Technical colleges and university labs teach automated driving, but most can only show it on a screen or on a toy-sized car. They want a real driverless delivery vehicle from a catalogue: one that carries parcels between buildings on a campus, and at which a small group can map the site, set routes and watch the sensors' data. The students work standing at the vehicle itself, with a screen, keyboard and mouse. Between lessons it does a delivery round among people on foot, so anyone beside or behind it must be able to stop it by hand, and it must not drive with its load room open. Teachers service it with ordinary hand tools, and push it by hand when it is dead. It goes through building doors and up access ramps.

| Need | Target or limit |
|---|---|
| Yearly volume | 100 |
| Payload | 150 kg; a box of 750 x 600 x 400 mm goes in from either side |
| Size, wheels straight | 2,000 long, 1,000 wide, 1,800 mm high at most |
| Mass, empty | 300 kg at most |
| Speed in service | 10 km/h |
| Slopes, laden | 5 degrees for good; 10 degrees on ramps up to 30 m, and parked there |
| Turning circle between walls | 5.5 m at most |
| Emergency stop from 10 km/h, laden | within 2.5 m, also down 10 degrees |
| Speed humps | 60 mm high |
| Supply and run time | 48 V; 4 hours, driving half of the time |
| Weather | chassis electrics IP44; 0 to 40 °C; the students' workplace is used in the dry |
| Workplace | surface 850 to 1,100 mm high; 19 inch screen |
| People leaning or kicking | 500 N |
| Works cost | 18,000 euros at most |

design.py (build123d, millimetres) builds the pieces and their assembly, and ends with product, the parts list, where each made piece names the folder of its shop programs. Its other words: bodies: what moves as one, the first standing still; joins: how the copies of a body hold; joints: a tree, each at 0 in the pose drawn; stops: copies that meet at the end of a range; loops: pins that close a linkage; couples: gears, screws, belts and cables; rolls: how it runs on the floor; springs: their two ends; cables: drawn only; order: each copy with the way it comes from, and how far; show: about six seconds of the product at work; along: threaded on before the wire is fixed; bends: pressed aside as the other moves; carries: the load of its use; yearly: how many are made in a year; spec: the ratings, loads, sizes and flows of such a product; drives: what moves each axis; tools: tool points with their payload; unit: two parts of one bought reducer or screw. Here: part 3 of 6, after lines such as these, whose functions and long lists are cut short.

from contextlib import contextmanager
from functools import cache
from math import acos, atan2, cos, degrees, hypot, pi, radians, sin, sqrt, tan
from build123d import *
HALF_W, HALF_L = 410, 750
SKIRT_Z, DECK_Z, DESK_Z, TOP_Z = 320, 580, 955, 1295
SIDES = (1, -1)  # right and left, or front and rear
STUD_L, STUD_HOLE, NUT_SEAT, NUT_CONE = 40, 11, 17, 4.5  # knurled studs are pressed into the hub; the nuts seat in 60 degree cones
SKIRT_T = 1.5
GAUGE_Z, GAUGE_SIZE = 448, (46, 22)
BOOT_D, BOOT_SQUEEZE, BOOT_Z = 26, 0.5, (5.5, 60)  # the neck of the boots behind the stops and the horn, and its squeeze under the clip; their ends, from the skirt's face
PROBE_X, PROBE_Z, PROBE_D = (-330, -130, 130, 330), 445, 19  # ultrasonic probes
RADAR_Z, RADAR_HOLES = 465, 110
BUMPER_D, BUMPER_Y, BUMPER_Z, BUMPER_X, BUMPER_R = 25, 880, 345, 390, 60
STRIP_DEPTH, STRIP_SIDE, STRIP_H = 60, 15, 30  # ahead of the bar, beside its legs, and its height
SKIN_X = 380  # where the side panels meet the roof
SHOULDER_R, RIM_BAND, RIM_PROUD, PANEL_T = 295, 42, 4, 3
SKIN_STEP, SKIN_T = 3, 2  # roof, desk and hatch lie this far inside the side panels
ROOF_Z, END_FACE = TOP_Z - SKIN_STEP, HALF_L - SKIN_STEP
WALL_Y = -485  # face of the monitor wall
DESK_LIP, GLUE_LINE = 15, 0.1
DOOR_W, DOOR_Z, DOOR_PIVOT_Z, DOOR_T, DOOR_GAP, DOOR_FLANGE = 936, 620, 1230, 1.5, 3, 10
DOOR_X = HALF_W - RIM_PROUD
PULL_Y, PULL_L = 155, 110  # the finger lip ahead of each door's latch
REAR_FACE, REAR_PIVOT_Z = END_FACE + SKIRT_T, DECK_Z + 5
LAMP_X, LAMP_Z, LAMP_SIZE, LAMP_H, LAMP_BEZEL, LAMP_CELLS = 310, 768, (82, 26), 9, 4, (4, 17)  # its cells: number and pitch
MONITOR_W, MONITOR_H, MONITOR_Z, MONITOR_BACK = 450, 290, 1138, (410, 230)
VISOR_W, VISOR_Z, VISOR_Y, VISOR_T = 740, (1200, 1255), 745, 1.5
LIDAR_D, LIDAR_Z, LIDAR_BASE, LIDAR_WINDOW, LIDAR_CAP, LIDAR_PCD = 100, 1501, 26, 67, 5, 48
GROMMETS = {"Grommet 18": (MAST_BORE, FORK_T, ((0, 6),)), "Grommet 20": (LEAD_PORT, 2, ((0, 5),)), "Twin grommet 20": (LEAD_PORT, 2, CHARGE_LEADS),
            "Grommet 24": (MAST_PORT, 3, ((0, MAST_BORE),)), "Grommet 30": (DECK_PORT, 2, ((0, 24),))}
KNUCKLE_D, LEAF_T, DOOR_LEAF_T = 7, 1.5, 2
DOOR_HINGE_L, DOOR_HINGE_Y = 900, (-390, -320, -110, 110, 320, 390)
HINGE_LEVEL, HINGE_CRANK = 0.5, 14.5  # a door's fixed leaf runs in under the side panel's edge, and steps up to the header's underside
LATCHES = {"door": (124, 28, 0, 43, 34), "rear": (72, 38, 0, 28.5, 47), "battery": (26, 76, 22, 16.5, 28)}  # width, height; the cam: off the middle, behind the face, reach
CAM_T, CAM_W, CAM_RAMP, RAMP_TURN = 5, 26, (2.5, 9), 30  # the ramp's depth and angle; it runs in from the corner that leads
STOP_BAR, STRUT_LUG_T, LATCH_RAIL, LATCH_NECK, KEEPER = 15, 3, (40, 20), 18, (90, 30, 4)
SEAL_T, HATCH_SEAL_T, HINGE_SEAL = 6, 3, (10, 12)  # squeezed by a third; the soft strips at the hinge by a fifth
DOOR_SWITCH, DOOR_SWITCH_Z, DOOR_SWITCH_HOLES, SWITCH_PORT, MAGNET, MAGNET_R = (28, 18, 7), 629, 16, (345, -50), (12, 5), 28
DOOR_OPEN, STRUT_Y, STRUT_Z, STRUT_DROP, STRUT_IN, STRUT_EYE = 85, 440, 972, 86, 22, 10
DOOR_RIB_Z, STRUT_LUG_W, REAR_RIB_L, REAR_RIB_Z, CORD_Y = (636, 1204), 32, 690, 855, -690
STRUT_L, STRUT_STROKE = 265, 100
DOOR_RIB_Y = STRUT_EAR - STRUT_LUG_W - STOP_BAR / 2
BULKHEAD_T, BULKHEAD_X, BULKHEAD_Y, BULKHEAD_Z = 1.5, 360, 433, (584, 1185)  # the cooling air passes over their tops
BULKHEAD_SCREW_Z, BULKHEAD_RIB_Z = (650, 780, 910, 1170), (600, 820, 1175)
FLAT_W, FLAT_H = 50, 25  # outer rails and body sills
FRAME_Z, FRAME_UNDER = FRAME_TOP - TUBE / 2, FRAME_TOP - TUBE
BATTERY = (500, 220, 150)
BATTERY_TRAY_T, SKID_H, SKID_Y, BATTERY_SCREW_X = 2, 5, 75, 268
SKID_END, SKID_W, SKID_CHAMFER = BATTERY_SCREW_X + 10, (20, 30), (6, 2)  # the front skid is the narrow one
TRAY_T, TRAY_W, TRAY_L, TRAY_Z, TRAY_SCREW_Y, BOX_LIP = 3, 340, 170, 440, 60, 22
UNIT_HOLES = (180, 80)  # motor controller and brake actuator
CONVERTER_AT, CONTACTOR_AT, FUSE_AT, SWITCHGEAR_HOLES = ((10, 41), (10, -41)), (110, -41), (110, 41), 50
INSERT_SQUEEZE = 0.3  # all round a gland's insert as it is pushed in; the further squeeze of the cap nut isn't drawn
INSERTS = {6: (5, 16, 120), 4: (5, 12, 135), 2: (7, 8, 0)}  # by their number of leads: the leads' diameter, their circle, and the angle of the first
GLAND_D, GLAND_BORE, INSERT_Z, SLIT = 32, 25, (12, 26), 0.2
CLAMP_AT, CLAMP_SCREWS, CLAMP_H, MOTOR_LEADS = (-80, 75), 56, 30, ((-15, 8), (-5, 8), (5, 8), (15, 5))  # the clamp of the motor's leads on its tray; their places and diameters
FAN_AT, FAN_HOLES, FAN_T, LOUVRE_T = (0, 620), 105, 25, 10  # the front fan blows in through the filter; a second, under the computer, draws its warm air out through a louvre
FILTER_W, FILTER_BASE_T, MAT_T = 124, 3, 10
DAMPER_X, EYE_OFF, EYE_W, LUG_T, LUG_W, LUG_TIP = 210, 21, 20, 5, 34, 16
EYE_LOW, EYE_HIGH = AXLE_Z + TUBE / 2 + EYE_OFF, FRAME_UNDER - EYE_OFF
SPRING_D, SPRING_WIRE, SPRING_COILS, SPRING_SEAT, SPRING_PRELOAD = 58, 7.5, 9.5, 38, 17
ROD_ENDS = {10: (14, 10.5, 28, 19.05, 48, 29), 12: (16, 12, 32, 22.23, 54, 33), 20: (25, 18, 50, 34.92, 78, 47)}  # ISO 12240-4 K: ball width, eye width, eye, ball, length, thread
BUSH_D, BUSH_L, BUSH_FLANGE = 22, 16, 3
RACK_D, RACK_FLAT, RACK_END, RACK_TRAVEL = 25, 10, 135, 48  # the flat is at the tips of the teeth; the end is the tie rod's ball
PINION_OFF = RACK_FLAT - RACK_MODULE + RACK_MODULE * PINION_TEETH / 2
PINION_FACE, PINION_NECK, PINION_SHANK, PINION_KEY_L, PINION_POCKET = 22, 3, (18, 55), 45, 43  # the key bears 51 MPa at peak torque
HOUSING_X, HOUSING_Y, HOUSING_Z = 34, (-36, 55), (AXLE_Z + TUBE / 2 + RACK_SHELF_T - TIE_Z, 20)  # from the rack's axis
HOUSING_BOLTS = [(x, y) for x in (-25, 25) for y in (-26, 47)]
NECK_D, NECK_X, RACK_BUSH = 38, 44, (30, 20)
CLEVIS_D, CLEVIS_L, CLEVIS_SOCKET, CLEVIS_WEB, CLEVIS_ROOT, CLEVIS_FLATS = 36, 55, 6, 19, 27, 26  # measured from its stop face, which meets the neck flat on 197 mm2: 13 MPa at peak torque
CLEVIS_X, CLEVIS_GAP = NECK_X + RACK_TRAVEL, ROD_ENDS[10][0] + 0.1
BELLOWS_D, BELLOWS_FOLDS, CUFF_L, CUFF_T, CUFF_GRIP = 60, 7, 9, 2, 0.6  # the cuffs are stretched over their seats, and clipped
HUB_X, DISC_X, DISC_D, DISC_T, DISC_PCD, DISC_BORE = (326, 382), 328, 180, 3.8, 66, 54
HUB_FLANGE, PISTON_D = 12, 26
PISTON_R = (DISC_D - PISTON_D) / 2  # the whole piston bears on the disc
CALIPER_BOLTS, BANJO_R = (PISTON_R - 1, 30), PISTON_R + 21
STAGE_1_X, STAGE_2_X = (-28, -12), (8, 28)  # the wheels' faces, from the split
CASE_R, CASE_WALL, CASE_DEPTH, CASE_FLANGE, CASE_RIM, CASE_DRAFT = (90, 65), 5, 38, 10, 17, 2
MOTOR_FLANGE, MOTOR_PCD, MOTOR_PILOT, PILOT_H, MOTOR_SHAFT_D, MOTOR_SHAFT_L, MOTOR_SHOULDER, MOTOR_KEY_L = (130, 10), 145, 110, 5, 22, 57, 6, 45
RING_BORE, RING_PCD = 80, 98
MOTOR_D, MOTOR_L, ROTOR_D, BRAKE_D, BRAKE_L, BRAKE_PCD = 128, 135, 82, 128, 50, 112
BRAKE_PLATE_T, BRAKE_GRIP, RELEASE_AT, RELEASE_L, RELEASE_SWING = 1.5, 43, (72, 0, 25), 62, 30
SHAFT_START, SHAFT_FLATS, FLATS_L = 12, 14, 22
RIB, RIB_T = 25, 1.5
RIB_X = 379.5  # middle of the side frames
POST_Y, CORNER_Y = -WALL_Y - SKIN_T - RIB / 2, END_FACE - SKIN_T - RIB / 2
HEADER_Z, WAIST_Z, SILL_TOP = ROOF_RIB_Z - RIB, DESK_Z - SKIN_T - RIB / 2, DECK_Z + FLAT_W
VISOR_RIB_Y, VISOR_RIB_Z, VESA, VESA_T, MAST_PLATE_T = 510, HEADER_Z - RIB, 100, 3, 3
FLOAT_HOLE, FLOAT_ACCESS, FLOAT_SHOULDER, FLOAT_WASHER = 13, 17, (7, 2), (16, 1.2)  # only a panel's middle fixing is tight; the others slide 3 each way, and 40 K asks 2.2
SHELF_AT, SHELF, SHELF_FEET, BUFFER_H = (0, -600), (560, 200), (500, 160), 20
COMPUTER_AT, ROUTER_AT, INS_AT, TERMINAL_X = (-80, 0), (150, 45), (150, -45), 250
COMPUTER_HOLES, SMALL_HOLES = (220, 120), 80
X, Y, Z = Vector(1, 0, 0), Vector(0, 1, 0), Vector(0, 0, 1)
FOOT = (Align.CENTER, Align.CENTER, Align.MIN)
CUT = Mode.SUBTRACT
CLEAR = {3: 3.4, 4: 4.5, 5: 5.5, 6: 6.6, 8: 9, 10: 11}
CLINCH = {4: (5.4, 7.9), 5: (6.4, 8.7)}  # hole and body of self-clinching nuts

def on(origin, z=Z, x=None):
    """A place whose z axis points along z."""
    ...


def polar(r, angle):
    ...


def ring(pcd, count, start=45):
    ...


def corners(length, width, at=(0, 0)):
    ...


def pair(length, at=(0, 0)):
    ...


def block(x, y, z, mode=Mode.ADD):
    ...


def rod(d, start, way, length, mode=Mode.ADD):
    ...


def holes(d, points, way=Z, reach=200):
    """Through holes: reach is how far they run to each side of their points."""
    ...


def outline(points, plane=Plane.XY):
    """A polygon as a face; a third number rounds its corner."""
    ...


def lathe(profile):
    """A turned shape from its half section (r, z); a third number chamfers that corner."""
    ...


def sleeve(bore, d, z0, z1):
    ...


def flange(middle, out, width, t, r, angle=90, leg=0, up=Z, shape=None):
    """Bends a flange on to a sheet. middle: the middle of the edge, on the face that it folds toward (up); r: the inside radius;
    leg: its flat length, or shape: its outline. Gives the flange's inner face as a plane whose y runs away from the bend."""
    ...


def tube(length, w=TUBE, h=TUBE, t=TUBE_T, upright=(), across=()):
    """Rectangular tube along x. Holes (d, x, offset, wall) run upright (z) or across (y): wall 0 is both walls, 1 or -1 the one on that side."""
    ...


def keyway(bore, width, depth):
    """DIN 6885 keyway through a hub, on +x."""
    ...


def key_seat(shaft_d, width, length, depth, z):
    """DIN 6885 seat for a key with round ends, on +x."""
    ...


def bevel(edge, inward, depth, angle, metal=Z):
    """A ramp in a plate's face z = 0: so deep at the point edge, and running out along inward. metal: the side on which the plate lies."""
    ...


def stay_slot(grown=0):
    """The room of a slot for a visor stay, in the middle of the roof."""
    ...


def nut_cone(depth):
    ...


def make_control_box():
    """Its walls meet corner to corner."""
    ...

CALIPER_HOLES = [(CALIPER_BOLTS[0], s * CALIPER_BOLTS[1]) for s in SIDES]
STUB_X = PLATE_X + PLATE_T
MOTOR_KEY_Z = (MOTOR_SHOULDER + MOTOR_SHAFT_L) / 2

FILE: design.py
@cache
def make_strut_lug():
    """Stands on the door's inner face; the gas spring's eye lies against x = 0."""
    t = STRUT_LUG_T
    with BuildPart() as lug:
        block((-STRUT_LUG_W, -t), (-12, 12), (0, t))
        flange((-t, 0, t), X, 24, t, t, shape=[(-12, 0), (12, 0), (12, STRUT_IN + 1, 6), (-12, STRUT_IN + 1, 6)])
        holes(5.3, [(0, 0, STRUT_IN - DOOR_T)], X)
    return lug.part


@cache
def make_door_rib():
    return tube(DOOR_RIB_Z[1] - DOOR_RIB_Z[0], STOP_BAR, STOP_BAR, RIB_T)


@cache
def make_latch_rail():
    """Leads the latch's load into the door's ribs."""
    return tube(2 * DOOR_RIB_Y + STOP_BAR, *LATCH_RAIL, RIB_T, upright=[(LATCH_NECK + 0.5, 0, 0, 0)])


@cache
def make_door_keeper():
    """Lies against the sill's inner face; y = 0 is the sill's top."""
    width, height, t = KEEPER
    half = [(width / 2, -height, 3), (width / 2, 0, 10), (width / 2 - 10, height, 6)]
    with BuildPart() as keeper:
        extrude(outline(half + [(-p[0], *p[1:]) for p in half[::-1]]), amount=t)
        holes(3, [(0, DOOR_SWITCH_Z - SILL_TOP + e * DOOR_SWITCH_HOLES / 2) for e in SIDES])  # M3
    return keeper.part


@cache
def make_bulkhead():
    """A hat section that stands off the door posts, ahead of the gas springs and the leads. y = 0 is the deck, and z = 0 faces the load."""
    t, (low, high) = BULKHEAD_T, (z - DECK_Z for z in BULKHEAD_Z)
    flat, depth, lip = BULKHEAD_X - 2 * t, POST_Y - RIB / 2 - BULKHEAD_Y, RIB_X + 9 - BULKHEAD_X - t
    foot = FLAT_W + 6
    half, boss = (high - foot) / 2, STRUT_Z - DECK_Z - (foot + high) / 2
    edge = [(-half, 0), (half, 0), (half, lip, 4), (boss + 16, lip, 3), (boss + 16, 6, 3), (boss - 16, 6, 3), (boss - 16, lip, 3), (-half, lip, 4)]
    with BuildPart() as wall:
        block((-flat, flat), (low, high), (-t, 0))
        for s in SIDES:
            flange((s * flat, (low + high) / 2, -t), s * X, high - low, t, t, leg=depth - 4 * t, up=-Z)
            flange((s * BULKHEAD_X, (foot + high) / 2, 2 * t - depth), -Z, 2 * half, t, t, up=s * X, shape=[(-s * p[0], *p[1:]) for p in edge])
        holes(CLEAR[6], [(s * RIB_X, z - DECK_Z) for s in SIDES for z in BULKHEAD_SCREW_Z])
    return wall.part


@cache
def make_hatch_rib():
    """Stiffens the rear hatch, where the stay cord runs through it, or a bulkhead."""
    return tube(REAR_RIB_L, STOP_BAR, STOP_BAR, RIB_T)


@cache
def make_door_seal():
    """Sponge on the posts and the sill; y runs up, and is 0 at the door's hinge."""
    inner, outer, low = POST_Y - RIB / 2 + 1, POST_Y + 5, DOOR_Z - DOOR_PIVOT_Z
    half = [(outer, 10), (inner, 10), (inner, low + 9, 2)]
    with BuildPart() as seal:
        extrude(outline([(outer, low - 7, 3), *half, *[(-p[0], *p[1:]) for p in half[::-1]], (-outer, low - 7, 3)]), amount=SEAL_T)
    return seal.part


@cache
def make_hinge_seal():
    """Sponge along a door's hinge: one strip on its fixed leaf, against the side panel, and one under it, against the door."""
    with BuildPart() as seal:
        Box(2 * POST_Y - RIB - 0.2, *HINGE_SEAL, align=FOOT)
    return seal.part


@cache
def make_hatch_seal():
    """Sponge on the corner posts and the end rib; y runs up from the rear hatch's hinge."""
    inner, outer, top = RIB_X - RIB / 2 + 1, SKIN_X - SKIN_T, DESK_Z - DESK_LIP - 1 - REAR_PIVOT_Z
    half = [(outer, 5), (inner, 5), (inner, top - 10, 2)]
    with BuildPart() as seal:
        extrude(outline([(outer, top, 2), *half, *[(-p[0], *p[1:]) for p in half[::-1]], (-outer, top, 2)]), amount=HATCH_SEAL_T)
    return seal.part


def ramp_of(kind):
    """The corner of a cam that meets the frame first, and the way in which its ramp runs."""
    return (-CAM_W / 2, -LATCHES[kind][4]), polar(1, RAMP_TURN)


def cam(kind, ramp=False):
    """A latch's tongue, on an 8 mm square; it points to -y. The ramp draws a door on to its seal."""
    reach, r = LATCHES[kind][4], CAM_W / 2
    with BuildPart() as part:
        extrude(outline([(-r, r, r - 1), (-r, -reach, 4), (r, -reach, 4), (r, r, r - 1)]), amount=-CAM_T)
        block((-4.1, 4.1), (-4.1, 4.1), (-CAM_T, 0), CUT)
        if ramp:
            bevel(*ramp_of(kind), *CAM_RAMP, -Z)
    return part.part


@cache
def make_door_cam():
    return cam("door", ramp=True)


@cache
def make_rear_cam():
    return cam("rear", ramp=True)


@cache
def make_battery_cam():
    return cam("battery")


SHELF_SCREWS = corners(*COMPUTER_HOLES, COMPUTER_AT) + pair(SMALL_HOLES, ROUTER_AT) + pair(SMALL_HOLES, INS_AT) + [(TERMINAL_X, x) for x, _ in pair(SMALL_HOLES)]


@cache
def make_equipment_shelf():
    with BuildPart() as shelf:
        with BuildSketch():
            RectangleRounded(*SHELF, 10)
        extrude(amount=TRAY_T)
        holes(CLEAR[6], corners(*SHELF_FEET))
        holes(CLEAR[4], SHELF_SCREWS)
    return shelf.part


# ======== Bought parts


def hexagon(across, z0, z1, mode=Mode.ADD):
    extrude(outline(ring(across / cos(pi / 6), 6, 0), Plane.XY.offset(z0)), amount=z1 - z0, mode=mode)


def slab(length, width, z0, z1, r, at=(0, 0), mode=Mode.ADD):
    extrude(outline([(*corners(length, width, at)[k], r) for k in (0, 1, 3, 2)], Plane.XY.offset(z0)), amount=z1 - z0, mode=mode)


def blind(d, points, way, depth):
    """Threads in a bought part."""
    add([Solid.make_cylinder(d / 2, depth, Plane(on(p, way))) for p in points], mode=CUT)


CAP_HEADS = {3: (5.5, 2.5), 4: (7, 3), 5: (8.5, 4), 6: (10, 5), 8: (13, 6), 10: (16, 8), 12: (18, 10), 20: (30, 17)}
BUTTON_HEADS = {4: (7.6, 2.2, 2.5), 5: (9.5, 2.75, 3), 6: (10.5, 3.3, 4)}
NUTS = {4: (7, 3.2, 5, 2.2), 5: (8, 4.7, 6.2, 2.7), 8: (13, 6.8, 9.2, 4), 10: (16, 8.4, 11.4, 5), 12: (18, 10.8, 14.4, 6), 16: (24, 14.8, 19.6, 8), 20: (30, 18, 24, 10)}  # across flats; height plain, with nylon, thin


@cache
def make_cap_screw(d, length):
    head, key = CAP_HEADS[d]
    with BuildPart() as screw:
        add(lathe([(0, -length), (d / 2, -length, min(0.1 * d, 0.6)), (d / 2, 0), (head / 2, 0), (head / 2, d, 0.1 * d), (0, d)]))
        hexagon(key, 0.45 * d, d, CUT)
    return screw.part


@cache
def make_button_screw(d, length):
    head, high, key = BUTTON_HEADS[d]
    with BuildPart() as screw:
        add(lathe([(0, -length), (d / 2, -length, 0.5), (d / 2, 0), (head / 2, 0), (head / 2, 0.15 * high), (0.4 * head, 0.62 * high), (0.21 * head, high), (0, high)]))
        hexagon(key, 0.4 * high, high, CUT)
    return screw.part


@cache
def make_set_screw(d, length):
    with BuildPart() as screw:
        add(lathe([(0, -length), (d / 2, -length, 0.6), (d / 2, 0), (0, 0)]))
        hexagon(d / 2, -d / 2, 0, CUT)
    return screw.part


@cache
def make_shoulder_screw(d, length, thread, thread_length, head, high):
    with BuildPart() as screw:
        add(lathe([(0, -length - thread_length), (thread / 2, -length - thread_length, 0.5), (thread / 2, -length), (d / 2 - 0.015, -length), (d / 2 - 0.015, 0), (head / 2, 0), (head / 2, high, 0.5), (0, high)]))
        hexagon(d / 2, 0.4 * high, high, CUT)
    return screw.part


@cache
def make_panel_screw():
    """An M5 shoulder screw, drawn as one with its captive washer; z = 0 is the end of the shoulder"""
    (d, length), (washer, t), (head, key) = FLOAT_SHOULDER, FLOAT_WASHER, CAP_HEADS[5]
    top = length + t + 4
    with BuildPart() as screw:
        add(lathe([(0, -8), (2.5, -8, 0.5), (2.5, 0), (d / 2, 0), (d / 2, length), (washer / 2, length), (washer / 2, length + t), (head / 2, length + t), (head / 2, top, 0.5), (0, top)]))
        hexagon(key, top - 2.8, top, CUT)
    return screw.part


@cache
def make_lock_nut(d):
    across, plain, high, _ = NUTS[d]
    with BuildPart() as nut:
        hexagon(across, 0, plain)
        add(lathe([(0, plain), (0.47 * across, plain), (0.4 * across, high), (0, high)]))
        holes(d, [(0, 0)])
    return nut.part


@cache
def make_nut(d):
    with BuildPart() as nut:
        hexagon(NUTS[d][0], 0, NUTS[d][1])
        holes(d, [(0, 0)])
    return nut.part


@cache
def make_dowel(d, length):
    with BuildPart() as dowel:
        add(lathe([(0, 0), (d / 2, 0, 0.6), (d / 2, length, 0.6), (0, length)]))
    return dowel.part


@cache
def make_jam_nut(d):
    with BuildPart() as nut:
        hexagon(NUTS[d][0], 0, NUTS[d][3])
        holes(d, [(0, 0)])
    return nut.part


@cache
def make_wheel_nut():
    with BuildPart() as nut:
        hexagon(NUT_SEAT + 0.1, 0, 8)
        add(nut_cone(NUT_CONE))
        add(lathe([(0, 8), (7.6, 8), (7.6, 12.4), (6.6, 16.2), (3.8, 19), (0, 20)]))
        blind(10, [(0, 0, -NUT_CONE)], Z, NUT_CONE + 13)
    return nut.part


@cache
def make_wheel_stud():
    knurl = STUD_HOLE / 2 + 0.04
    with BuildPart() as stud:
        add(lathe([(0, -STUD_L), (5, -STUD_L, 0.6), (5, 1 - HUB_FLANGE), (knurl, 2 - HUB_FLANGE), (knurl, 0), (8, 0), (8, 4, 1), (0, 4)]))
    return stud.part


@cache
def make_ring(bore, d, z0, z1):
    """Washers and standoffs."""
    with BuildPart() as part:
        add(sleeve(bore, d, z0, z1))
    return part.part


@cache
def make_panel_nut(d):
    with BuildPart() as nut:
        hexagon(d + 4, 0, 4)
        holes(d, [(0, 0)])
    return nut.part


@cache
def make_rivet_nut(d, hole, length):
    with BuildPart() as nut:
        add(lathe([(d / 2, -length), (hole / 2, -length, 0.4), (hole / 2, -0.5), (hole / 2 + 0.5, 0), (d / 2, 0)]))
    return nut.part


@cache
def make_clinch_nut():
    hole, body = CLINCH[5]
    with BuildPart() as nut:
        add(lathe([(2.5, -0.9), (hole / 2, -0.9), (hole / 2, 0), (body / 2, 0), (body / 2, 2), (2.5, 2)]))
    return nut.part


@cache
def make_clinch_stud(d, length):
    with BuildPart() as stud:
        add(lathe([(0, 0), (d / 2, 0), (d / 2, length, 0.5), (0, length)]))
    return stud.part


@cache
def make_bonded_nut(height, foot):
    """z = 0 bears on the frame; its foot is glued to the panel."""
    with BuildPart() as nut:
        add(lathe([(2.5, 0), (9, 0), (9, 1.5), (4.5, 1.5), (4.5, height - 1.5), (foot / 2, height - 1.5), (foot / 2, height), (2.5, height)]))
    return nut.part


@cache
def make_key(width, length):
    with BuildPart() as key:
        with BuildSketch():
            SlotOverall(length, width)
        extrude(amount=width)
    return key.part


BEARINGS = {"6203": (17, 40, 12), "6204": (20, 47, 14), "6205": (25, 52, 15), "6006": (30, 55, 13)}


@cache
def make_bearing_ring(size, outer):
    bore, d, width = BEARINGS[size]
    race = bore + 0.32 * (d - bore)
    with BuildPart() as part:
        add(lathe([(race / 2 + 0.2, 0), (d / 2, 0, 0.3), (d / 2, width, 0.3), (race / 2 + 0.2, width)]) if outer else sleeve(bore, race, 0, width))
    return part.part


@cache
def make_shaft_seal():
    with BuildPart() as seal:
        add(lathe([(11.5, 0), (17.5, 0), (17.5, 7, 0.4), (15.5, 7), (15.5, 2), (13, 2), (13, 6), (11, 6), (10, 4.8), (10, 4.2), (11.5, 2)]))
    return seal.part


@cache
def make_kingpin_bush():
    with BuildPart() as bush:
        add(lathe([(8.02, BUSH_FLANGE), (14, BUSH_FLANGE), (14, 0), (BUSH_D / 2, 0), (BUSH_D / 2, BUSH_FLANGE - BUSH_L, 0.5), (8.02, BUSH_FLANGE - BUSH_L)]))
    return bush.part


@cache
def make_rod_end(d):
    _, width, eye, ball, length, thread = ROD_ENDS[d]
    with BuildPart() as body:
        add(Rot(90, 0, 0) * lathe([(0, -width / 2), (eye / 2, -width / 2, 1.5), (eye / 2, width / 2, 1.5), (0, width / 2)]))
        add(lathe([(0, -length), (d / 2, -length, 1), (d / 2, thread - length), (0.56 * d, -eye / 2 - 1), (0.45 * d, 2 - eye / 2), (0, 2 - eye / 2)]))
        Sphere(ball / 2 + 0.03, rotation=(90, 0, 0), mode=CUT)
    return body.part


@cache
def make_rod_end_ball(d):
    width, _, _, ball, *_ = ROD_ENDS[d]
    with BuildPart() as part:
        Sphere(ball / 2, rotation=(90, 0, 0))
        Box(ball + 1, width, ball + 1, mode=Mode.INTERSECT)
        holes(d, [(0, 0)], Y)
    return part.part


def damper_eye():
    add(Rot(90, 0, 0) * lathe([(0, -6), (15, -6, 1), (15, 6, 1), (0, 6)]))
    add(lathe([(0, 13), (5.5, 13), (7, 22), (16, 27), (16, SPRING_SEAT - 5), (SPRING_D / 2 + 1, SPRING_SEAT - 4), (SPRING_D / 2 + 1, SPRING_SEAT), (21, SPRING_SEAT), (21, SPRING_SEAT + 5), (0, SPRING_SEAT + 5)]))
    Sphere(11.03, rotation=(90, 0, 0), mode=CUT)


DAMPER_TUBE = 132


@cache
def make_damper_body():
    with BuildPart() as body:
        damper_eye()
        rod(36, (0, 0, SPRING_SEAT), Z, DAMPER_TUBE - SPRING_SEAT)
        rod(12.1, (0, 0, 30), Z, DAMPER_TUBE, CUT)
    return body.part


@cache
def make_damper_rod():
    with BuildPart() as part:
        damper_eye()
        rod(12, (0, 0, SPRING_SEAT), Z, 120)
    return part.part


@cache
def make_damper_buffer():
    """A spring aid of cellular polyurethane, in four folds. It reaches the damper's tube in the empty stance."""
    foot, top = SPRING_SEAT + 5, EYE_HIGH - EYE_LOW - DAMPER_TUBE
    with BuildPart() as buffer:
        add(lathe([(6, foot), *[(17 if k % 2 else 14, foot + (top - foot) * k / 8) for k in range(9)], (6, top)]))
    return buffer.part


@cache
def make_damper_ball():
    with BuildPart() as ball:
        Sphere(11, rotation=(90, 0, 0))
        rod(14, (0, -EYE_W / 2, 0), Y, EYE_W)
        Box(24, EYE_W, 24, mode=Mode.INTERSECT)
        holes(10.05, [(0, 0)], Y)
    return ball.part


@cache
def make_caliper():
    """The origin is on the wheel's axis, in the face that is screwed to the plate."""
    disc, half = DISC_X - STUB_X, [(28, 20, 20), (14, 43, 10), (-14, 43, 8), (-20, 22, 8)]
    with BuildPart() as caliper:
        extrude(Pos(PISTON_R, 0) * outline(half + [(x, -y, r) for x, y, r in half[::-1]]), amount=disc + DISC_T + 13)
        rod(PISTON_D + 8, (PISTON_R, 0, disc), Z, DISC_T + 18)
        rod(DISC_D + 3, (0, 0, disc - 0.2), Z, DISC_T + 0.4, CUT)
        rod(12, (BANJO_R, 0, 0), -Z, 14)
        blind(8, CALIPER_HOLES, Z, 16)
    return caliper.part


@cache
def make_drive_motor_stator():
    r, bore, (square, t) = MOTOR_D / 2, ROTOR_D / 2 + 0.6, MOTOR_FLANGE
    fins = [p for z in range(-20, -MOTOR_L + 22, -10) for p in ((r, z), (r - 5, z), (r - 5, z - 5), (r, z - 5))]
    with BuildPart() as stator:
        add(lathe([(10.05, PILOT_H), (MOTOR_PILOT / 2 - 0.02, PILOT_H, 0.5), (MOTOR_PILOT / 2 - 0.02, 0), (r, 0), *fins, (r, -MOTOR_L, 2), (10.05, -MOTOR_L),
                   (10.05, 16 - MOTOR_L), (bore, 16 - MOTOR_L), (bore, -16), (10.05, -16)]))
        slab(square, square, -t, 0, 14)
        holes(30.1, [(0, 0)], Z, 20)
        holes(CLEAR[8], ring(MOTOR_PCD, 4))
        block((-25, 25), (-r - 18, 8 - r), (-85, -35))  # terminal box, on top
        blind(6, [(*p, -MOTOR_L) for p in ring(BRAKE_PCD, 3, 60)], Z, 15)
    return stator.part


@cache
def make_drive_motor_rotor():
    tail, r, shaft = -MOTOR_L - 24, ROTOR_D / 2, MOTOR_SHAFT_D / 2 - 0.005
    with BuildPart() as rotor:
        add(lathe([(0, tail), (9.49, tail, 0.5), (9.49, -MOTOR_L), (10, -MOTOR_L), (10, 16.3 - MOTOR_L), (r, 18 - MOTOR_L), (r, -18), (15, -16.3), (15, MOTOR_SHOULDER),
                   (shaft, MOTOR_SHOULDER), (shaft, MOTOR_SHAFT_L, 0.4), (0, MOTOR_SHAFT_L)]))
        key_seat(MOTOR_SHAFT_D, 6, MOTOR_KEY_L, 3.5, MOTOR_KEY_Z)
        key_seat(19, 6, 14, 3.5, -MOTOR_L - 13)
        blind(6, [(0, 0, MOTOR_SHAFT_L)], -Z, 15.5)
    return rotor.part


@cache
def make_parking_brake():
    """Closed all round; its friction plate lies on the motor."""
    x, _, z = RELEASE_AT
    with BuildPart() as body:
        add(lathe([(15, 0), (BRAKE_D / 2, 0), (BRAKE_D / 2, BRAKE_L, 1.5), (0, BRAKE_L), (0, BRAKE_L - 3), (20, BRAKE_L - 3), (20, BRAKE_PLATE_T + 9.2), (50, BRAKE_PLATE_T + 9.2), (50, BRAKE_PLATE_T), (15, BRAKE_PLATE_T)]))
        for s in SIDES:
            block((BRAKE_D / 2 - 4, x + 6), (s * 4.1, s * 9), (z - 7, z + 7))
        rod(5, (x, -9, z), Y, 18)
        holes(6.4, ring(BRAKE_PCD, 3, 60))
        blind(11, [(*p, BRAKE_GRIP) for p in ring(BRAKE_PCD, 3, 60)], Z, BRAKE_L)
    return body.part

@cache
def make_parking_brake_lever():
    """Lifts the brake by hand, from under the rear skirt, and latches."""
    with BuildPart() as lever:
        rod(12, (0, -4, 0), Y, 8)
        block((0, RELEASE_L - 20), (-4, 4), (-3, 3))
        rod(16, (RELEASE_L - 24, 0, 0), X, 24)
        holes(5.1, [(0, 0)], Y)
    return lever.part


@cache
def make_parking_brake_disc():
    with BuildPart() as disc:
        add(Pos(0, 0, BRAKE_PLATE_T) * lathe([(9.5, 0.1), (48, 0.1), (48, 9.1), (18, 9.1), (18, 21), (9.5, 21)]))
        keyway(19, 6, 2.8)
    return disc.part


@cache
def make_differential_case():
    with BuildPart() as case:
        r, end = RING_BORE / 2 - 0.02, CASE_DEPTH + 13
        half = [(10.3, 32.2), (10.3, end), (15, end, 0.5), (15, CASE_DEPTH), (18.5, CASE_DEPTH), (18.5, 35), (r, 30, 1)]
        room = [(14.1, 32.2), (14.1, 24.6), (25, 24.6), (33, 14)]
        flipped = lambda points: [(p[0], -p[1], *p[2:]) for p in points]
        add(lathe([*half, (r, STAGE_2_X[0]), (57, STAGE_2_X[0]), (57, 0), (r, 0), *flipped(half[::-1]), *flipped(room), *room[::-1]]))
        rod(12, (0, -36, 0), Y, 72)  # the planets' pin
        holes(24, [(0, 0, -14)], X)
        holes(6, ring(RING_PCD, 6, 30))
    return case.part


@cache
def make_differential_side_gear():
    with BuildPart() as part:
        add(lathe([(0, 11), (11.5, 11), (22.5, 22), (20.5, 24.5), (14, 24.5), (14, 32), (0, 32)]))
        with BuildSketch() as bore:
            Circle(10.03)
            Rectangle(30, SHAFT_FLATS + 0.1, mode=Mode.INTERSECT)
        extrude(amount=40, mode=CUT)
    return part.part


@cache
def make_differential_planet():
    with BuildPart() as part:
        add(lathe([(6.03, 12), (11, 12), (19.5, 20.5), (16, 25), (6.03, 31.5)]))
    return part.part


@cache
def make_filler_plug():
    with BuildPart() as plug:
        rod(12, (0, 0, 0), -Z, 9)
        hexagon(17, 0, 7)
        rod(11, (0, 0, 7), Z, 6)
    return plug.part


STEERING_SHOULDER, STEERING_TOP = HOUSING_Z[1] - PINION_FACE / 2 - PINION_NECK, -77


@cache
def make_steering_motor():
    """The output points along +z out of the flange at z = 0, and x points to the rack."""
    with BuildPart() as case:
        slab(HOUSING_Y[1] - HOUSING_Y[0], 2 * HOUSING_X, -16, 0, 4, (PINION_OFF - sum(HOUSING_Y) / 2, 0))
        rod(PINION_POCKET - 0.08, (0, 0, 0), Z, 2.5)
        slab(74, 74, -66, -16, 12)
        rod(50, (0, 0, -66), -Z, 10)  # absolute encoder
        rod(44, (-37, -30, -44), X, 80)
        rod(60, (40, -30, -44), X, 125)
        block((110, 160), (-55, -5), (-87, -65))  # driver
        holes(30.1, [(0, 0)])
        rod(56, (0, 0, -28), -Z, 30.2, CUT)
        blind(6, STEERING_BOLTS, -Z, 15)
    return case.part


@cache
def make_steering_shaft():
    r, floor = PINION_SHANK[0] / 2, STEERING_SHOULDER - PINION_SHANK[1] - 1
    with BuildPart() as shaft:
        add(lathe([(CLEAR[6] / 2, STEERING_TOP), (15, STEERING_TOP), (15, -58.1), (25, -58.1), (25, -28.1), (15, -28.1), (15, STEERING_SHOULDER), (r, STEERING_SHOULDER, 0.5), (r, floor), (CLEAR[6] / 2, floor)]))
        block((0, r + 2.8), (-3, 3), (floor, STEERING_SHOULDER), CUT)
    return shaft.part


@cache
def make_rack_bush():
    with BuildPart() as bush:
        add(lathe([(RACK_D / 2 + 0.03, 0, 0.5), (RACK_BUSH[0] / 2 + 0.02, 0), (RACK_BUSH[0] / 2 + 0.02, -RACK_BUSH[1], 0.5), (RACK_D / 2 + 0.03, -RACK_BUSH[1], 0.5)]))
    return bush.part


CUFF_X = CLEVIS_X + CLEVIS_ROOT - CUFF_L


@cache
def make_bellows():
    """z = 0 is the end of the housing's neck. Its folds shut over the clevis."""
    r, length, steps = NECK_D / 2, CUFF_X - NECK_X, 2 * BELLOWS_FOLDS
    folds = [(BELLOWS_D / 2 - CUFF_T if k % 2 else r, length * k / steps) for k in range(steps)] + [(CLEVIS_D / 2 + 0.5, length)]
    with BuildPart() as bellows:
        add(lathe([(r - CUFF_GRIP / 2, -CUFF_L), (r - CUFF_GRIP / 2, 0), *folds, *[(x + CUFF_T, z) for x, z in folds[::-1]], (r + CUFF_T, -CUFF_L)]))
    return bellows.part


@cache
def make_ear_clip(d):
    with BuildPart() as clip:
        add(sleeve(d, d + 1.2, 1, CUFF_L - 1))
        block((d / 2 + 0.2, d / 2 + 3), (-3, 3), (1, CUFF_L - 1))
    return clip.part


STEERING_BOLTS = [(PINION_OFF - y, x) for x, y in HOUSING_BOLTS]


@cache
def make_battery():
    length, width, height = BATTERY
    with BuildPart() as battery:
        slab(length, width, SKID_H, SKID_H + height, 8)
        nose = [(SKID_END - SKID_CHAMFER[0], 0), (SKID_END, SKID_CHAMFER[1]), (SKID_END, SKID_H)]
        for s, skid in zip(SIDES, SKID_W):
            extrude(outline(nose + [(-x, z) for x, z in nose[::-1]], Plane.XZ.offset(-s * SKID_Y)), amount=skid / 2, both=True)
            block((s * length / 2, s * (length / 2 + 30)), (-55, 55), (70, 82))  # handles
            block((s * length / 2, s * (length / 2 + 20)), (-45, 45), (70, 82), CUT)
        block((length / 2, length / 2 + 18), (-30, 30), (110, 140))  # socket for the feed and charge plugs
        holes(CLEAR[5], corners(2 * BATTERY_SCREW_X, 2 * SKID_Y))
    return battery.part


def finned(length, width, height, fins):
    slab(length, width, 0, height, 4)
    pitch = width / (fins + 1)
    add([Solid.make_box(length, pitch / 2, 6, Plane((-length / 2, (k + 0.75) * pitch - width / 2, height - 6))) for k in range(fins)], mode=CUT)


@cache
def make_motor_controller():
    with BuildPart() as part:
        finned(210, 110, 55, 8)
        blind(5, corners(*UNIT_HOLES), Z, 12)
    return part.part


@cache
def make_brake_actuator():
    with BuildPart() as part:
        slab(200, 100, 0, 14, 6)
        block((-30, 40), (-40, 45), (14, 75))
        rod(62, (-30, 5, 46), -X, 95)  # motor and screw
        rod(34, (40, 15, 40), X, 80)  # tandem master cylinder
        rod(40, (40, -24, 40), X, 70)  # accumulator
        rod(26, (15, -20, 75), Z, 16)  # coil of the stop valve
        rod(46, (80, 15, 55), Z, 45)  # reservoir
        rod(26, (80, 15, 100), Z, 8)
        blind(5, corners(*UNIT_HOLES), Z, 12)
    return part.part


@cache
def make_converter():
    with BuildPart() as part:
        finned(74, 70, 32, 6)
        blind(5, pair(SWITCHGEAR_HOLES), Z, 12)
    return part.part


@cache
def make_contactor():
    with BuildPart() as part:
        slab(70, 46, 0, 14, 8)
        rod(44, (0, 0, 14), Z, 34)
        for p in pair(24):
            rod(8, (*p, 48), Z, 8)
        blind(5, pair(SWITCHGEAR_HOLES), Z, 12)
    return part.part


@cache
def make_fuse_block():
    with BuildPart() as part:
        slab(84, 44, 0, 22, 4)
        slab(60, 22, 22, 34, 3)
        blind(5, pair(SWITCHGEAR_HOLES), Z, 12)
    return part.part


@cache
def make_grommet(name):
    hole, t, bores = GROMMETS[name]
    r = hole / 2
    with BuildPart() as grommet:
        add(lathe([(0, 2), (r + 2.5, 2, 0.8), (r + 2.5, 0), (r, 0), (r, -t), (r + 0.8, -t), (r - 0.5, -t - 3), (0, -t - 3)]))
        for x, d in bores:
            holes(d, [(x, 0)])
        block((bores[0][0], hole), (-SLIT / 2, SLIT / 2), (-t - 3, 2), CUT)
    return grommet.part


@cache
def make_cable_gland():
    """Its bore passes the leads' plugs. The cap nut that squeezes the insert is drawn as one with it"""
    r, bore = GLAND_D / 2, GLAND_BORE / 2
    with BuildPart() as gland:
        add(lathe([(bore - 0.5, -9), (r, -9, 0.6), (r, 5), (r + 1, 5), (r + 1, 21), (r - 1, 28), (bore, 28, 0.6), (bore, INSERT_Z[0]), (bore - 0.5, INSERT_Z[0])]))
        hexagon(GLAND_D + 4, 0, 5)
        hexagon(GLAND_D + 4, 9, 20)
        holes(GLAND_BORE - 1, [(0, 0)])
        rod(GLAND_BORE, (0, 0, INSERT_Z[0]), Z, 20, CUT)
    return gland.part


def insert_holes(count):
    return ring(INSERTS[count][1], count, INSERTS[count][2])


@cache
def make_gland_insert(count):
    """Slit to each hole, so that it goes round leads that are already through."""
    lead, places = INSERTS[count][0], insert_holes(count)
    with BuildPart() as insert:
        rod(GLAND_BORE + 2 * INSERT_SQUEEZE, (0, 0, INSERT_Z[0]), Z, INSERT_Z[1] - INSERT_Z[0])
        holes(lead + 0.2, places)
        add([on((*p, 0), Z, (*p, 0)) * Solid.make_box(GLAND_BORE, SLIT, INSERT_Z[1], Plane((0, -SLIT / 2, 0))) for p in places], mode=CUT)
    return insert.part


@cache
def make_cable_clamp():
    """Its two halves and their rubber lining are drawn as one"""
    with BuildPart() as clamp:
        slab(CLAMP_SCREWS + 14, 15, 0, CLAMP_H, 3)
        for x, d in MOTOR_LEADS:
            holes(d + 0.1, [(x, 0, CLAMP_H / 2)], Y)
        holes(CLEAR[5], pair(CLAMP_SCREWS))
    return clamp.part


@cache
def make_terminal_block():
    with BuildPart() as part:
        slab(30, SMALL_HOLES + 20, 0, 24, 3)
        blind(4, [(0, x) for x, _ in pair(SMALL_HOLES)], Z, 10)
    return part.part


@cache
def make_computer():
    with BuildPart() as part:
        finned(260, 170, 110, 14)
        blind(4, corners(*COMPUTER_HOLES), Z, 10)
    return part.part


@cache
def make_module(height):
    """The router, and the satellite-inertial unit."""
    with BuildPart() as part:
        slab(110, 70, 0, height, 6)
        blind(4, pair(SMALL_HOLES), Z, 10)
    return part.part


@cache
def make_buffer():
    with BuildPart() as buffer:
        rod(20, (0, 0, 0), Z, BUFFER_H)
        blind(6, [(0, 0, 0)], Z, 8.5)
        blind(6, [(0, 0, BUFFER_H)], -Z, 8.5)
    return buffer.part


@cache
def make_fan():
    with BuildPart() as fan:
        slab(120, 120, 0, FAN_T, 6)
        holes(114, [(0, 0)])
        rod(42, (0, 0, 0), Z, 23)
        for angle in (0, 90):
            add(Rot(0, 0, angle) * Solid.make_box(118, 4, 3, Plane((-59, -2, 0))))
        add([Rot(0, 0, 360 * k / 7) * Pos(37, 0, 14) * Rot(35, 0, 0) * Solid.make_box(36, 24, 1.5, Plane((-19.5, -12, 0))) for k in range(7)])
        holes(4.3, corners(FAN_HOLES, FAN_HOLES))
    return fan.part


@cache
def make_fan_guard():
    with BuildPart() as guard:
        with BuildSketch():
            for r in range(56, 0, -8):
                Circle(r + 0.8)
                Circle(r - 0.8, mode=CUT)
            for angle in (45, -45):
                Rectangle(FAN_HOLES * sqrt(2), 1.6, rotation=angle)
            with Locations(corners(FAN_HOLES, FAN_HOLES)):
                Circle(4)
                Circle(CLEAR[4] / 2, mode=CUT)
        extrude(amount=1.6)
    return guard.part


def slats(top):
    for y in range(-48, 49, 8):
        half = round(sqrt(56 ** 2 - y ** 2))
        block((-half, half), (y - 2.5, y + 2.5), (0, top), CUT)


@cache
def make_fan_louvre():
    with BuildPart() as cover:
        slab(FILTER_W, FILTER_W, 0, LOUVRE_T, 6)
        rod(116, (0, 0, 0), Z, LOUVRE_T - 2, CUT)
        slats(LOUVRE_T)
        holes(CLEAR[4], corners(FAN_HOLES, FAN_HOLES))
    return cover.part


@cache
def make_filter_base():
    """Stays bolted under the deck; the cover catches behind its rim."""
    with BuildPart() as base:
        slab(FILTER_W - 4, FILTER_W - 4, 0, FILTER_BASE_T / 2, 4)
        slab(FILTER_W, FILTER_W, FILTER_BASE_T / 2, FILTER_BASE_T, 6)
        holes(112, [(0, 0)])
        holes(CLEAR[4], corners(FAN_HOLES, FAN_HOLES))
    return base.part


@cache
def make_filter_cover():
    """Pulls off by hand from below, with the mat in it."""
    inside, floor, catch = FILTER_W + 0.4, FILTER_BASE_T + MAT_T, FILTER_BASE_T / 2
    with BuildPart() as cover:
        slab(inside + 3, inside + 3, 0.2, floor + 2, 7.5)
        slab(inside, inside, 0.2, floor, 6, mode=CUT)
        slats(floor + 2)
        for s in SIDES:
            extrude(outline([(s * inside / 2, 0.2), (s * (inside / 2 - 0.7), catch), (s * inside / 2, catch)], Plane.XZ), amount=10, both=True)
    return cover.part


@cache
def make_disc(d, t):
    """The filter mat, and the doors' magnets."""
    with BuildPart() as disc:
        Cylinder(d / 2, t, align=FOOT)
    return disc.part


MONITOR_DEEP = SKIN_T + RIB


@cache
def make_monitor():
    with BuildPart() as monitor:
        slab(MONITOR_W, MONITOR_H, 0, 18, 5)
        slab(MONITOR_W - 24, MONITOR_H - 32, 16.5, 18, 1, (0, 4), CUT)
        slab(*MONITOR_BACK, -MONITOR_DEEP, 0, 4)
        blind(4, [(*p, -MONITOR_DEEP) for p in corners(VESA, VESA)], Z, 10)
    return monitor.part


@cache
def make_keyboard():
    with BuildPart() as keyboard:
        slab(430, 130, 0, 12, 6)
        columns = [-198 + 19 * k for k in (*range(14), 14.4, 15.4, 16.4, 17.8, 18.8, 19.8, 20.8)]
        keys = [Solid.make_box(16, 16, 5, Plane((x - 8, y - 8, 12))) for x in columns for y in (-30, -11, 8, 27, 50)]
        add(keys + [Solid.make_box(w, 16, 5, Plane((x, -57, 12))) for x, w in ((-206, 70), (-133, 115), (-15, 72), (68, 54), (132, 73))])
    return keyboard.part


@cache
def make_mouse():
    with BuildPart() as mouse:
        slab(62, 110, 0, 34, 30)
        fillet(mouse.faces().sort_by(Axis.Z)[-1].edges(), 24)
        rod(20, (-3, 22, 27), X, 6)
    return mouse.part


@cache
def make_mouse_pad():
    with BuildPart() as pad:
        slab(200, 190, 0, 3, 12)
    return pad.part


@cache
def make_lidar_base():
    with BuildPart() as base:
        add(lathe([(0, 0), (LIDAR_D / 2, 0, 1), (LIDAR_D / 2, LIDAR_BASE), (6.05, LIDAR_BASE), (6.05, 12), (0, 12)]))
        blind(4, ring(LIDAR_PCD, 4), Z, 10)
    return base.part


@cache
def make_lidar_window():
    r, top = LIDAR_D / 2 - 1, LIDAR_BASE + LIDAR_WINDOW
    with BuildPart() as window:
        add(lathe([(r - 3, LIDAR_BASE), (r, LIDAR_BASE), (r, top), (r - 3, top)]))
    return window.part


@cache
def make_lidar_cap():
    with BuildPart() as cap:
        Cylinder(LIDAR_D / 2, LIDAR_CAP, align=FOOT)
        fillet(cap.faces().sort_by(Axis.Z)[-1].edges(), 2)
    return cap.part


@cache
def make_lidar_rotor():
    with BuildPart() as rotor:
        add(lathe([(0, 12.1), (6, 12.1), (6, LIDAR_BASE + 2), (40, LIDAR_BASE + 2), (40, LIDAR_BASE + 10), (0, LIDAR_BASE + 10)]))
        block((-30, 30), (-24, 24), (LIDAR_BASE + 10, LIDAR_BASE + LIDAR_WINDOW - 4))
        for s in SIDES:
            rod(20, (30, s * 12, LIDAR_BASE + LIDAR_WINDOW / 2), X, 6)
    return rotor.part


@cache
def make_antenna():
    with BuildPart() as antenna:
        add(lathe([(0, -14), (6, -14), (6, 0), (30, 0), (30, 6), (22, 12), (0, 13)]))
    return antenna.part


@cache
def make_camera():
    """Its threaded lens barrel comes through the visor from behind."""
    with BuildPart() as camera:
        slab(36, 36, -34, 0, 4)
        add(lathe([(0, 0), (9, 0), (9, 8, 0.5), (6.5, 8), (0, 6)]))
    return camera.part


@cache
def make_radar():
    with BuildPart() as radar:
        slab(RADAR_HOLES + 26, 76, 0, 24, 8)
        chamfer(radar.faces().sort_by(Axis.Z)[-1].edges(), 4)
        rod(14, (0, 0, 0), -Z, 12)
        blind(5, pair(RADAR_HOLES), Z, 12)
    return radar.part


@cache
def make_lamp():
    with BuildPart() as lamp:
        slab(*LAMP_SIZE, 0, LAMP_H, 8)
        fillet(lamp.faces().sort_by(Axis.Z)[-1].edges(), 2.5)
        with BuildSketch(Plane.XY.offset(LAMP_H)):
            RectangleRounded(*[size - 2 * LAMP_BEZEL for size in LAMP_SIZE], 8 - LAMP_BEZEL)
            with GridLocations(LAMP_CELLS[1], 0, LAMP_CELLS[0], 1):
                Circle(6.5, mode=CUT)
        extrude(amount=-2, mode=CUT)
        rod(16, (0, 0, 0), -Z, 14)
    return lamp.part


@cache
def make_probe():
    with BuildPart() as probe:
        r = PROBE_D / 2
        add(lathe([(0, -22), (r - 1, -22), (r, -8), (r + 0.6, -SKIRT_T), (r, -SKIRT_T), (r, 0), (r + 2, 0), (r + 1, 1.5), (r - 2, 1.5), (r - 2, 1), (0, 1)]))
    return probe.part


def clipped(width, height, t, deep):
    """The bezel and body of a fitting that snaps into a sheet."""
    slab(width, height, 0, 2.5, 3)
    slab(width - 6, height - 6, -deep, 0, 2)
    for s in SIDES:
        add(Solid.extrude(outline([(s * (width / 2 - 3), -t), (s * (width / 2 - 2.3), -t), (s * (width / 2 - 3), -t - 6)], Plane.XZ.offset(-5)), -Y * 10))


@cache
def make_gauge():
    with BuildPart() as gauge:
        clipped(GAUGE_SIZE[0] + 2, GAUGE_SIZE[1] + 2, SKIRT_T, 18)
        slab(GAUGE_SIZE[0] - 8, GAUGE_SIZE[1] - 8, 2, 2.5, 1, mode=CUT)
    return gauge.part


@cache
def make_latch(kind):
    """A door's latch is drawn on to its rail by a nut on its neck; the others snap in."""
    width, height, off, behind, _ = LATCHES[kind]
    with BuildPart() as body:
        clipped(width, height, SKIRT_T, DOOR_T + STOP_BAR if kind == "door" else 14)
        rod(LATCH_NECK, (0, -off, -14), -Z, behind - 14.2)
        pulls = [((width - 40) / 2, height - 12, (s * (width + 16) / 4, 0)) for s in SIDES] if width > height else [(width - 12, height / 2, (0, height / 4 - 8))]
        for w, h, at in pulls:
            slab(w, h, -9, 2.5, 2, at, CUT)
        rod(16.2, (0, -off, -2), Z, 5, CUT)
        holes(12.1, [(0, -off)])
    return body.part


@cache
def make_latch_barrel(kind):
    behind = LATCHES[kind][3]
    with BuildPart() as barrel:
        add(lathe([(0, -behind), (6, -behind), (6, -1.9), (8, -1.9), (8, 3, 0.5), (0, 3)]))
        block((-4, 4), (-4, 4), (0.2 - behind - CAM_T, -behind))
        block((-0.8, 0.8), (-4.5, 4.5), (-1, 3), CUT)
        blind(4, [(0, 0, -behind - CAM_T)], Z, 10)
    return barrel.part


@cache
def make_door_switch():
    with BuildPart() as switch:
        slab(*DOOR_SWITCH[:2], 0, DOOR_SWITCH[2], 1.5)
        holes(CLEAR[3], pair(DOOR_SWITCH_HOLES))
    return switch.part


@cache
def make_door_pull():
    """Its foot lies on z = 0, and its lip hangs toward -y."""
    section = [(-12, 0), (12, 0), (12, 15, 5), (1, 15, 0.7), (1, 13, 0.7), (10, 13, 3), (10, 2, 2), (-12, 2, 0.7)]
    with BuildPart() as pull:
        extrude(outline(section, Plane.YZ), amount=PULL_L / 2, both=True)
    return pull.part


@cache
def make_stop_button():
    with BuildPart() as body:
        add(lathe([(0, -47), (10, -47), (10, -13), (11, -13), (11, 0), (14.75, 0), (14.75, 11, 1), (9, 11), (9, 20), (0, 20)]))
    return body.part


@cache
def make_stop_head():
    with BuildPart() as head:
        add(lathe([(0, 20), (14, 20), (20, 25), (20, 34), (16, 38), (0, 39)]))
    return head.part


@cache
def make_switch_boot():
    """Its neck is stretched over a 22 mm barrel behind the nut, and its tip over the lead."""
    r, (start, end) = BOOT_D / 2, BOOT_Z
    neck, lead = start + CUFF_L, 2.4
    with BuildPart() as boot:
        add(lathe([(r - CUFF_T - BOOT_SQUEEZE, -start), (r, -start), (r, -neck), (r - 0.5, 10 - end), (lead + 2, 4 - end), (lead + 1.5, -end), (lead, -end), (lead, 6 - end),
                   (r - CUFF_T - BOOT_SQUEEZE, 11 - end)]))
    return boot.part


@cache
def make_panel_fitting(kind):
    """Buttons, switches, sockets and the horn, for a 22 mm hole."""
    with BuildPart() as part:
        add(lathe([(0, -34), (9.5, -34), (9.5, -14), (11, -14), (11, 0), (14, 0), (14, 2), (12, 4), (0, 4)]))
        if kind == "button":
            add(sleeve(16, 18, 2.5, 4), mode=CUT)
        elif kind == "horn":
            blind(3, [(*p, 4) for p in [(0, 0), *ring(12, 6)]], -Z, 2)
        elif kind == "key":
            rod(17, (0, 0, 4), Z, 6)
            block((-0.9, 0.9), (-5, 5), (3, 10), CUT)
        else:
            add(lathe([(0, 4), (12.5, 4), (12.5, 14, 1.5), (0, 14)]))  # screw cap
    return part.part


def knuckles(length, first):
    """Every other one of a hinge's nine knuckles, as stretches along x."""
    return [(length * (k / 9 - 0.5) + 0.1, length * ((k + 1) / 9 - 0.5) - 0.1) for k in range(first, 9, 2)]


@cache
def make_moving_leaf(length, t, screws=(), leaf_t=LEAF_T):
    with BuildPart() as leaf:
        block((-length / 2, length / 2), (-24, -KNUCKLE_D / 2 - 0.5), (-t - leaf_t, -t))
        for a, b in knuckles(length, 1):
            block((a, b), (-KNUCKLE_D, 0), (-t - LEAF_T, -t))
            rod(KNUCKLE_D, (a, 0, 0), X, b - a)
        holes(3.1, [(0, 0)], X, length)
        if screws:
            holes(CLEAR[4], screws)
    return leaf.part


def fixed_leaf(length, level, width, t):
    """The pin, and a leaf that runs inward from it, from y = level."""
    rod(3, (0.1 - length / 2, 0, 0), X, length - 0.2)
    block((-length / 2, length / 2), (level, level + t), (-width, -KNUCKLE_D / 2 - 0.5))
    for a, b in knuckles(length, 0):
        rod(KNUCKLE_D, (a, 0, 0), X, b - a)
        block((a, b), (min(level, 2), level + t), (-KNUCKLE_D / 2 - 0.5, 0))


@cache
def make_fixed_leaf(length, level, reach, screws):
    with BuildPart() as leaf:
        fixed_leaf(length, level, reach + 9, LEAF_T)
        holes(CLEAR[5], [(x, level, -reach) for x in screws], Y, 3)
    return leaf.part


@cache
def make_cranked_leaf():
    """Its screws are reached through the open door, and their wide holes let the door be set to its gap."""
    span, t, top, reach = (-DOOR_HINGE_L / 2, DOOR_HINGE_L / 2), DOOR_LEAF_T, HEADER_Z - RIB / 2 - DOOR_PIVOT_Z, DOOR_X - RIB_X
    with BuildPart() as leaf:
        fixed_leaf(DOOR_HINGE_L, HINGE_LEVEL, HINGE_CRANK, t)
        block(span, (HINGE_LEVEL, top), (-HINGE_CRANK, t - HINGE_CRANK))
        block(span, (top - t, top), (-reach - 9, t - HINGE_CRANK))
        holes(CLEAR[6], [(x, top, -reach) for x in DOOR_HINGE_Y], Y, 3)
    return leaf.part


def strut_eye():
    rod(12, (0, 0.25 - STRUT_EYE / 2, 0), Y, STRUT_EYE - 0.5)
    rod(8, (0, 0, 0), Z, 16)
    holes(6.1, [(0, 0)], Y)


@cache
def make_strut_tube():
    with BuildPart() as part:
        strut_eye()
        add(lathe([(0, 16), (7.5, 16, 2), (7.5, STRUT_STROKE + 46, 1), (3.05, STRUT_STROKE + 46), (3.05, 20), (0, 20)]))
    return part.part


@cache
def make_strut_rod():
    with BuildPart() as part:
        strut_eye()
        rod(6, (0, 0, 16), Z, STRUT_L - STRUT_STROKE - 38)
    return part.part


@cache
def make_contact_strip():
    """A skinned foam cushion that senses along the bar, round both bends and down its legs; the switching ribbon in it isn't drawn"""
    back, r = BUMPER_Y - HALF_L - 2, BUMPER_D / 2
    x, y, corner = BUMPER_X + r + STRIP_SIDE, r + STRIP_DEPTH, BUMPER_R + r + STRIP_SIDE
    with BuildPart() as strip:
        extrude(outline([(x, -back), (x, y, corner), (-x, y, corner), (-x, -back)]), amount=STRIP_H / 2, both=True)
        fillet(strip.edges().filter_by(Plane.XY).filter_by_position(Axis.Y, 1 - back, y + 1), 10)
        extrude(outline([(BUMPER_X, -back), (BUMPER_X, 0, BUMPER_R), (-BUMPER_X, 0, BUMPER_R), (-BUMPER_X, -back)]), amount=STRIP_H, both=True, mode=CUT)
        with BuildLine() as path:
            FilletPolyline((-BUMPER_X, -back), (-BUMPER_X, 0), (BUMPER_X, 0), (BUMPER_X, -back), radius=BUMPER_R)
        with BuildSketch(Plane(origin=(-BUMPER_X, -back, 0), z_dir=Y)):
            Circle(r)
        sweep(path=path.line, mode=CUT)
    return strip.part


@cache
def make_roof_seal(side):
    """A lip seal, stuck to the roof alone; x = 0 is the side panel's edge. Free, its lip lies level with the roof, so it stays pressed
    on the panel while that slides under it, and rises or sinks by 2.2."""
    r, middle, top = SHOULDER_R - SKIN_STEP, HALF_L - SHOULDER_R, SKIN_STEP
    section = [(-9, 0), (-2, 0), (-2, top + 0.2), (5, top + 0.2), (8, top - 0.7), (8.5, top + 0.3), (5, top + 1.4), (-4, top + 1.6), (-9, 1.5)]
    with BuildPart() as seal:
        face = outline([(side * x, z) for x, z in section], Plane.XZ.offset(-middle))
        shoulder = Axis((0, middle, -r), -X)
        add([Solid.extrude(face, Y * (WALL_Y - middle)), Solid.revolve(face, 90, shoulder), Solid.extrude(face.rotate(shoulder, 90), Z * (DECK_Z + 0.5 - TOP_Z + SHOULDER_R))])
    return seal.part


@cache
def make_stay_seal():
    """Sealant that fills a slot of the roof round its stay."""
    r = SHOULDER_R - SKIN_STEP
    with BuildPart() as seal:
        add(stay_slot())
        add(on((0, HALF_L - SHOULDER_R, -r), X, -Y) * sleeve(2 * r - 8, 2 * r + 2, -20, 20), mode=Mode.INTERSECT)
        holes(12, [(0, VISOR_Y, VISOR_RIB_Z - ROOF_Z)], Y)
    return seal.part


@cache
def make_corner_seal():
    """Sealant in a corner seam of the control box, from the relief at its foot to the lid's seal."""
    rise, t = FRAME_UNDER - TRAY_Z, TRAY_T
    box = Pos(-TRAY_W / 2, -TRAY_L / 2) * make_control_box()
    with BuildPart() as seal:
        block((-2 * t - 2, 0), (-2 * t - 2, 0), (0, rise))
        block((-2 * t, 2 * t), (-2 * t, 2 * t), (rise - 2 * t, rise))
        add(box, mode=CUT)
    return seal.part


EYE_BOLT_D = 8  # thread, major diameter
EYE_BOLT_PITCH = 1.25  # thread pitch
EYE_BOLT_L = 13  # thread length below the collar
EYE_BOLT_COLLAR = 20  # collar diameter
EYE_BOLT_E = 6  # collar height
EYE_BOLT_OUTER = 36  # ring, outer diameter
EYE_BOLT_INNER = 20  # ring, inner diameter
EYE_BOLT_H = 36  # from the seat to the ring's top


def make_eye_bolt_bolt():
    wire = (EYE_BOLT_OUTER - EYE_BOLT_INNER) / 2
    middle = EYE_BOLT_H - EYE_BOLT_OUTER / 2
    with BuildPart() as bolt:
        Cylinder(EYE_BOLT_D / 2, EYE_BOLT_L, align=(Align.CENTER, Align.CENTER, Align.MAX))
        chamfer(bolt.faces().sort_by(Axis.Z)[0].edges(), EYE_BOLT_PITCH * 0.6)
        # the collar rises as a cone into the ring
        Cylinder(EYE_BOLT_COLLAR / 2, 0.45 * EYE_BOLT_E, align=(Align.CENTER, Align.CENTER, Align.MIN))
        with Locations((0, 0, 0.45 * EYE_BOLT_E)):
            Cone(0.49 * EYE_BOLT_COLLAR, 0.28 * wire, 0.55 * EYE_BOLT_E, align=(Align.CENTER, Align.CENTER, Align.MIN))
        with Locations(Location((0, 0, middle), (90, 0, 0))):
            Torus(EYE_BOLT_OUTER / 2 - wire / 2, wire / 2)
    return bolt.part


# ======== Assembly: each copy's place, body and joins, in the order in which it is put in

PLACES, BODIES, JOINS, STEPS, IN_BODY = {}, {"chassis": []}, [], [[]], ["chassis"]
SIDE, END, POURED = {1: "right", -1: "left"}, {1: "front", -1: "rear"}, "poured"


def xyz(vector):
    return [round(c, 3) for c in Vector(vector)]


def axis_of(place, local=Z):
    return (Location(place.position).inverse() * place * Pos(local)).position


def step(names, way, travel):
    if way is POURED:
        return {"put": names, "in_place": way}
    return {"put": names, "path": [xyz(move) for move in way]} if isinstance(way, list) else {"put": names, "from": xyz(way), "travel": travel}
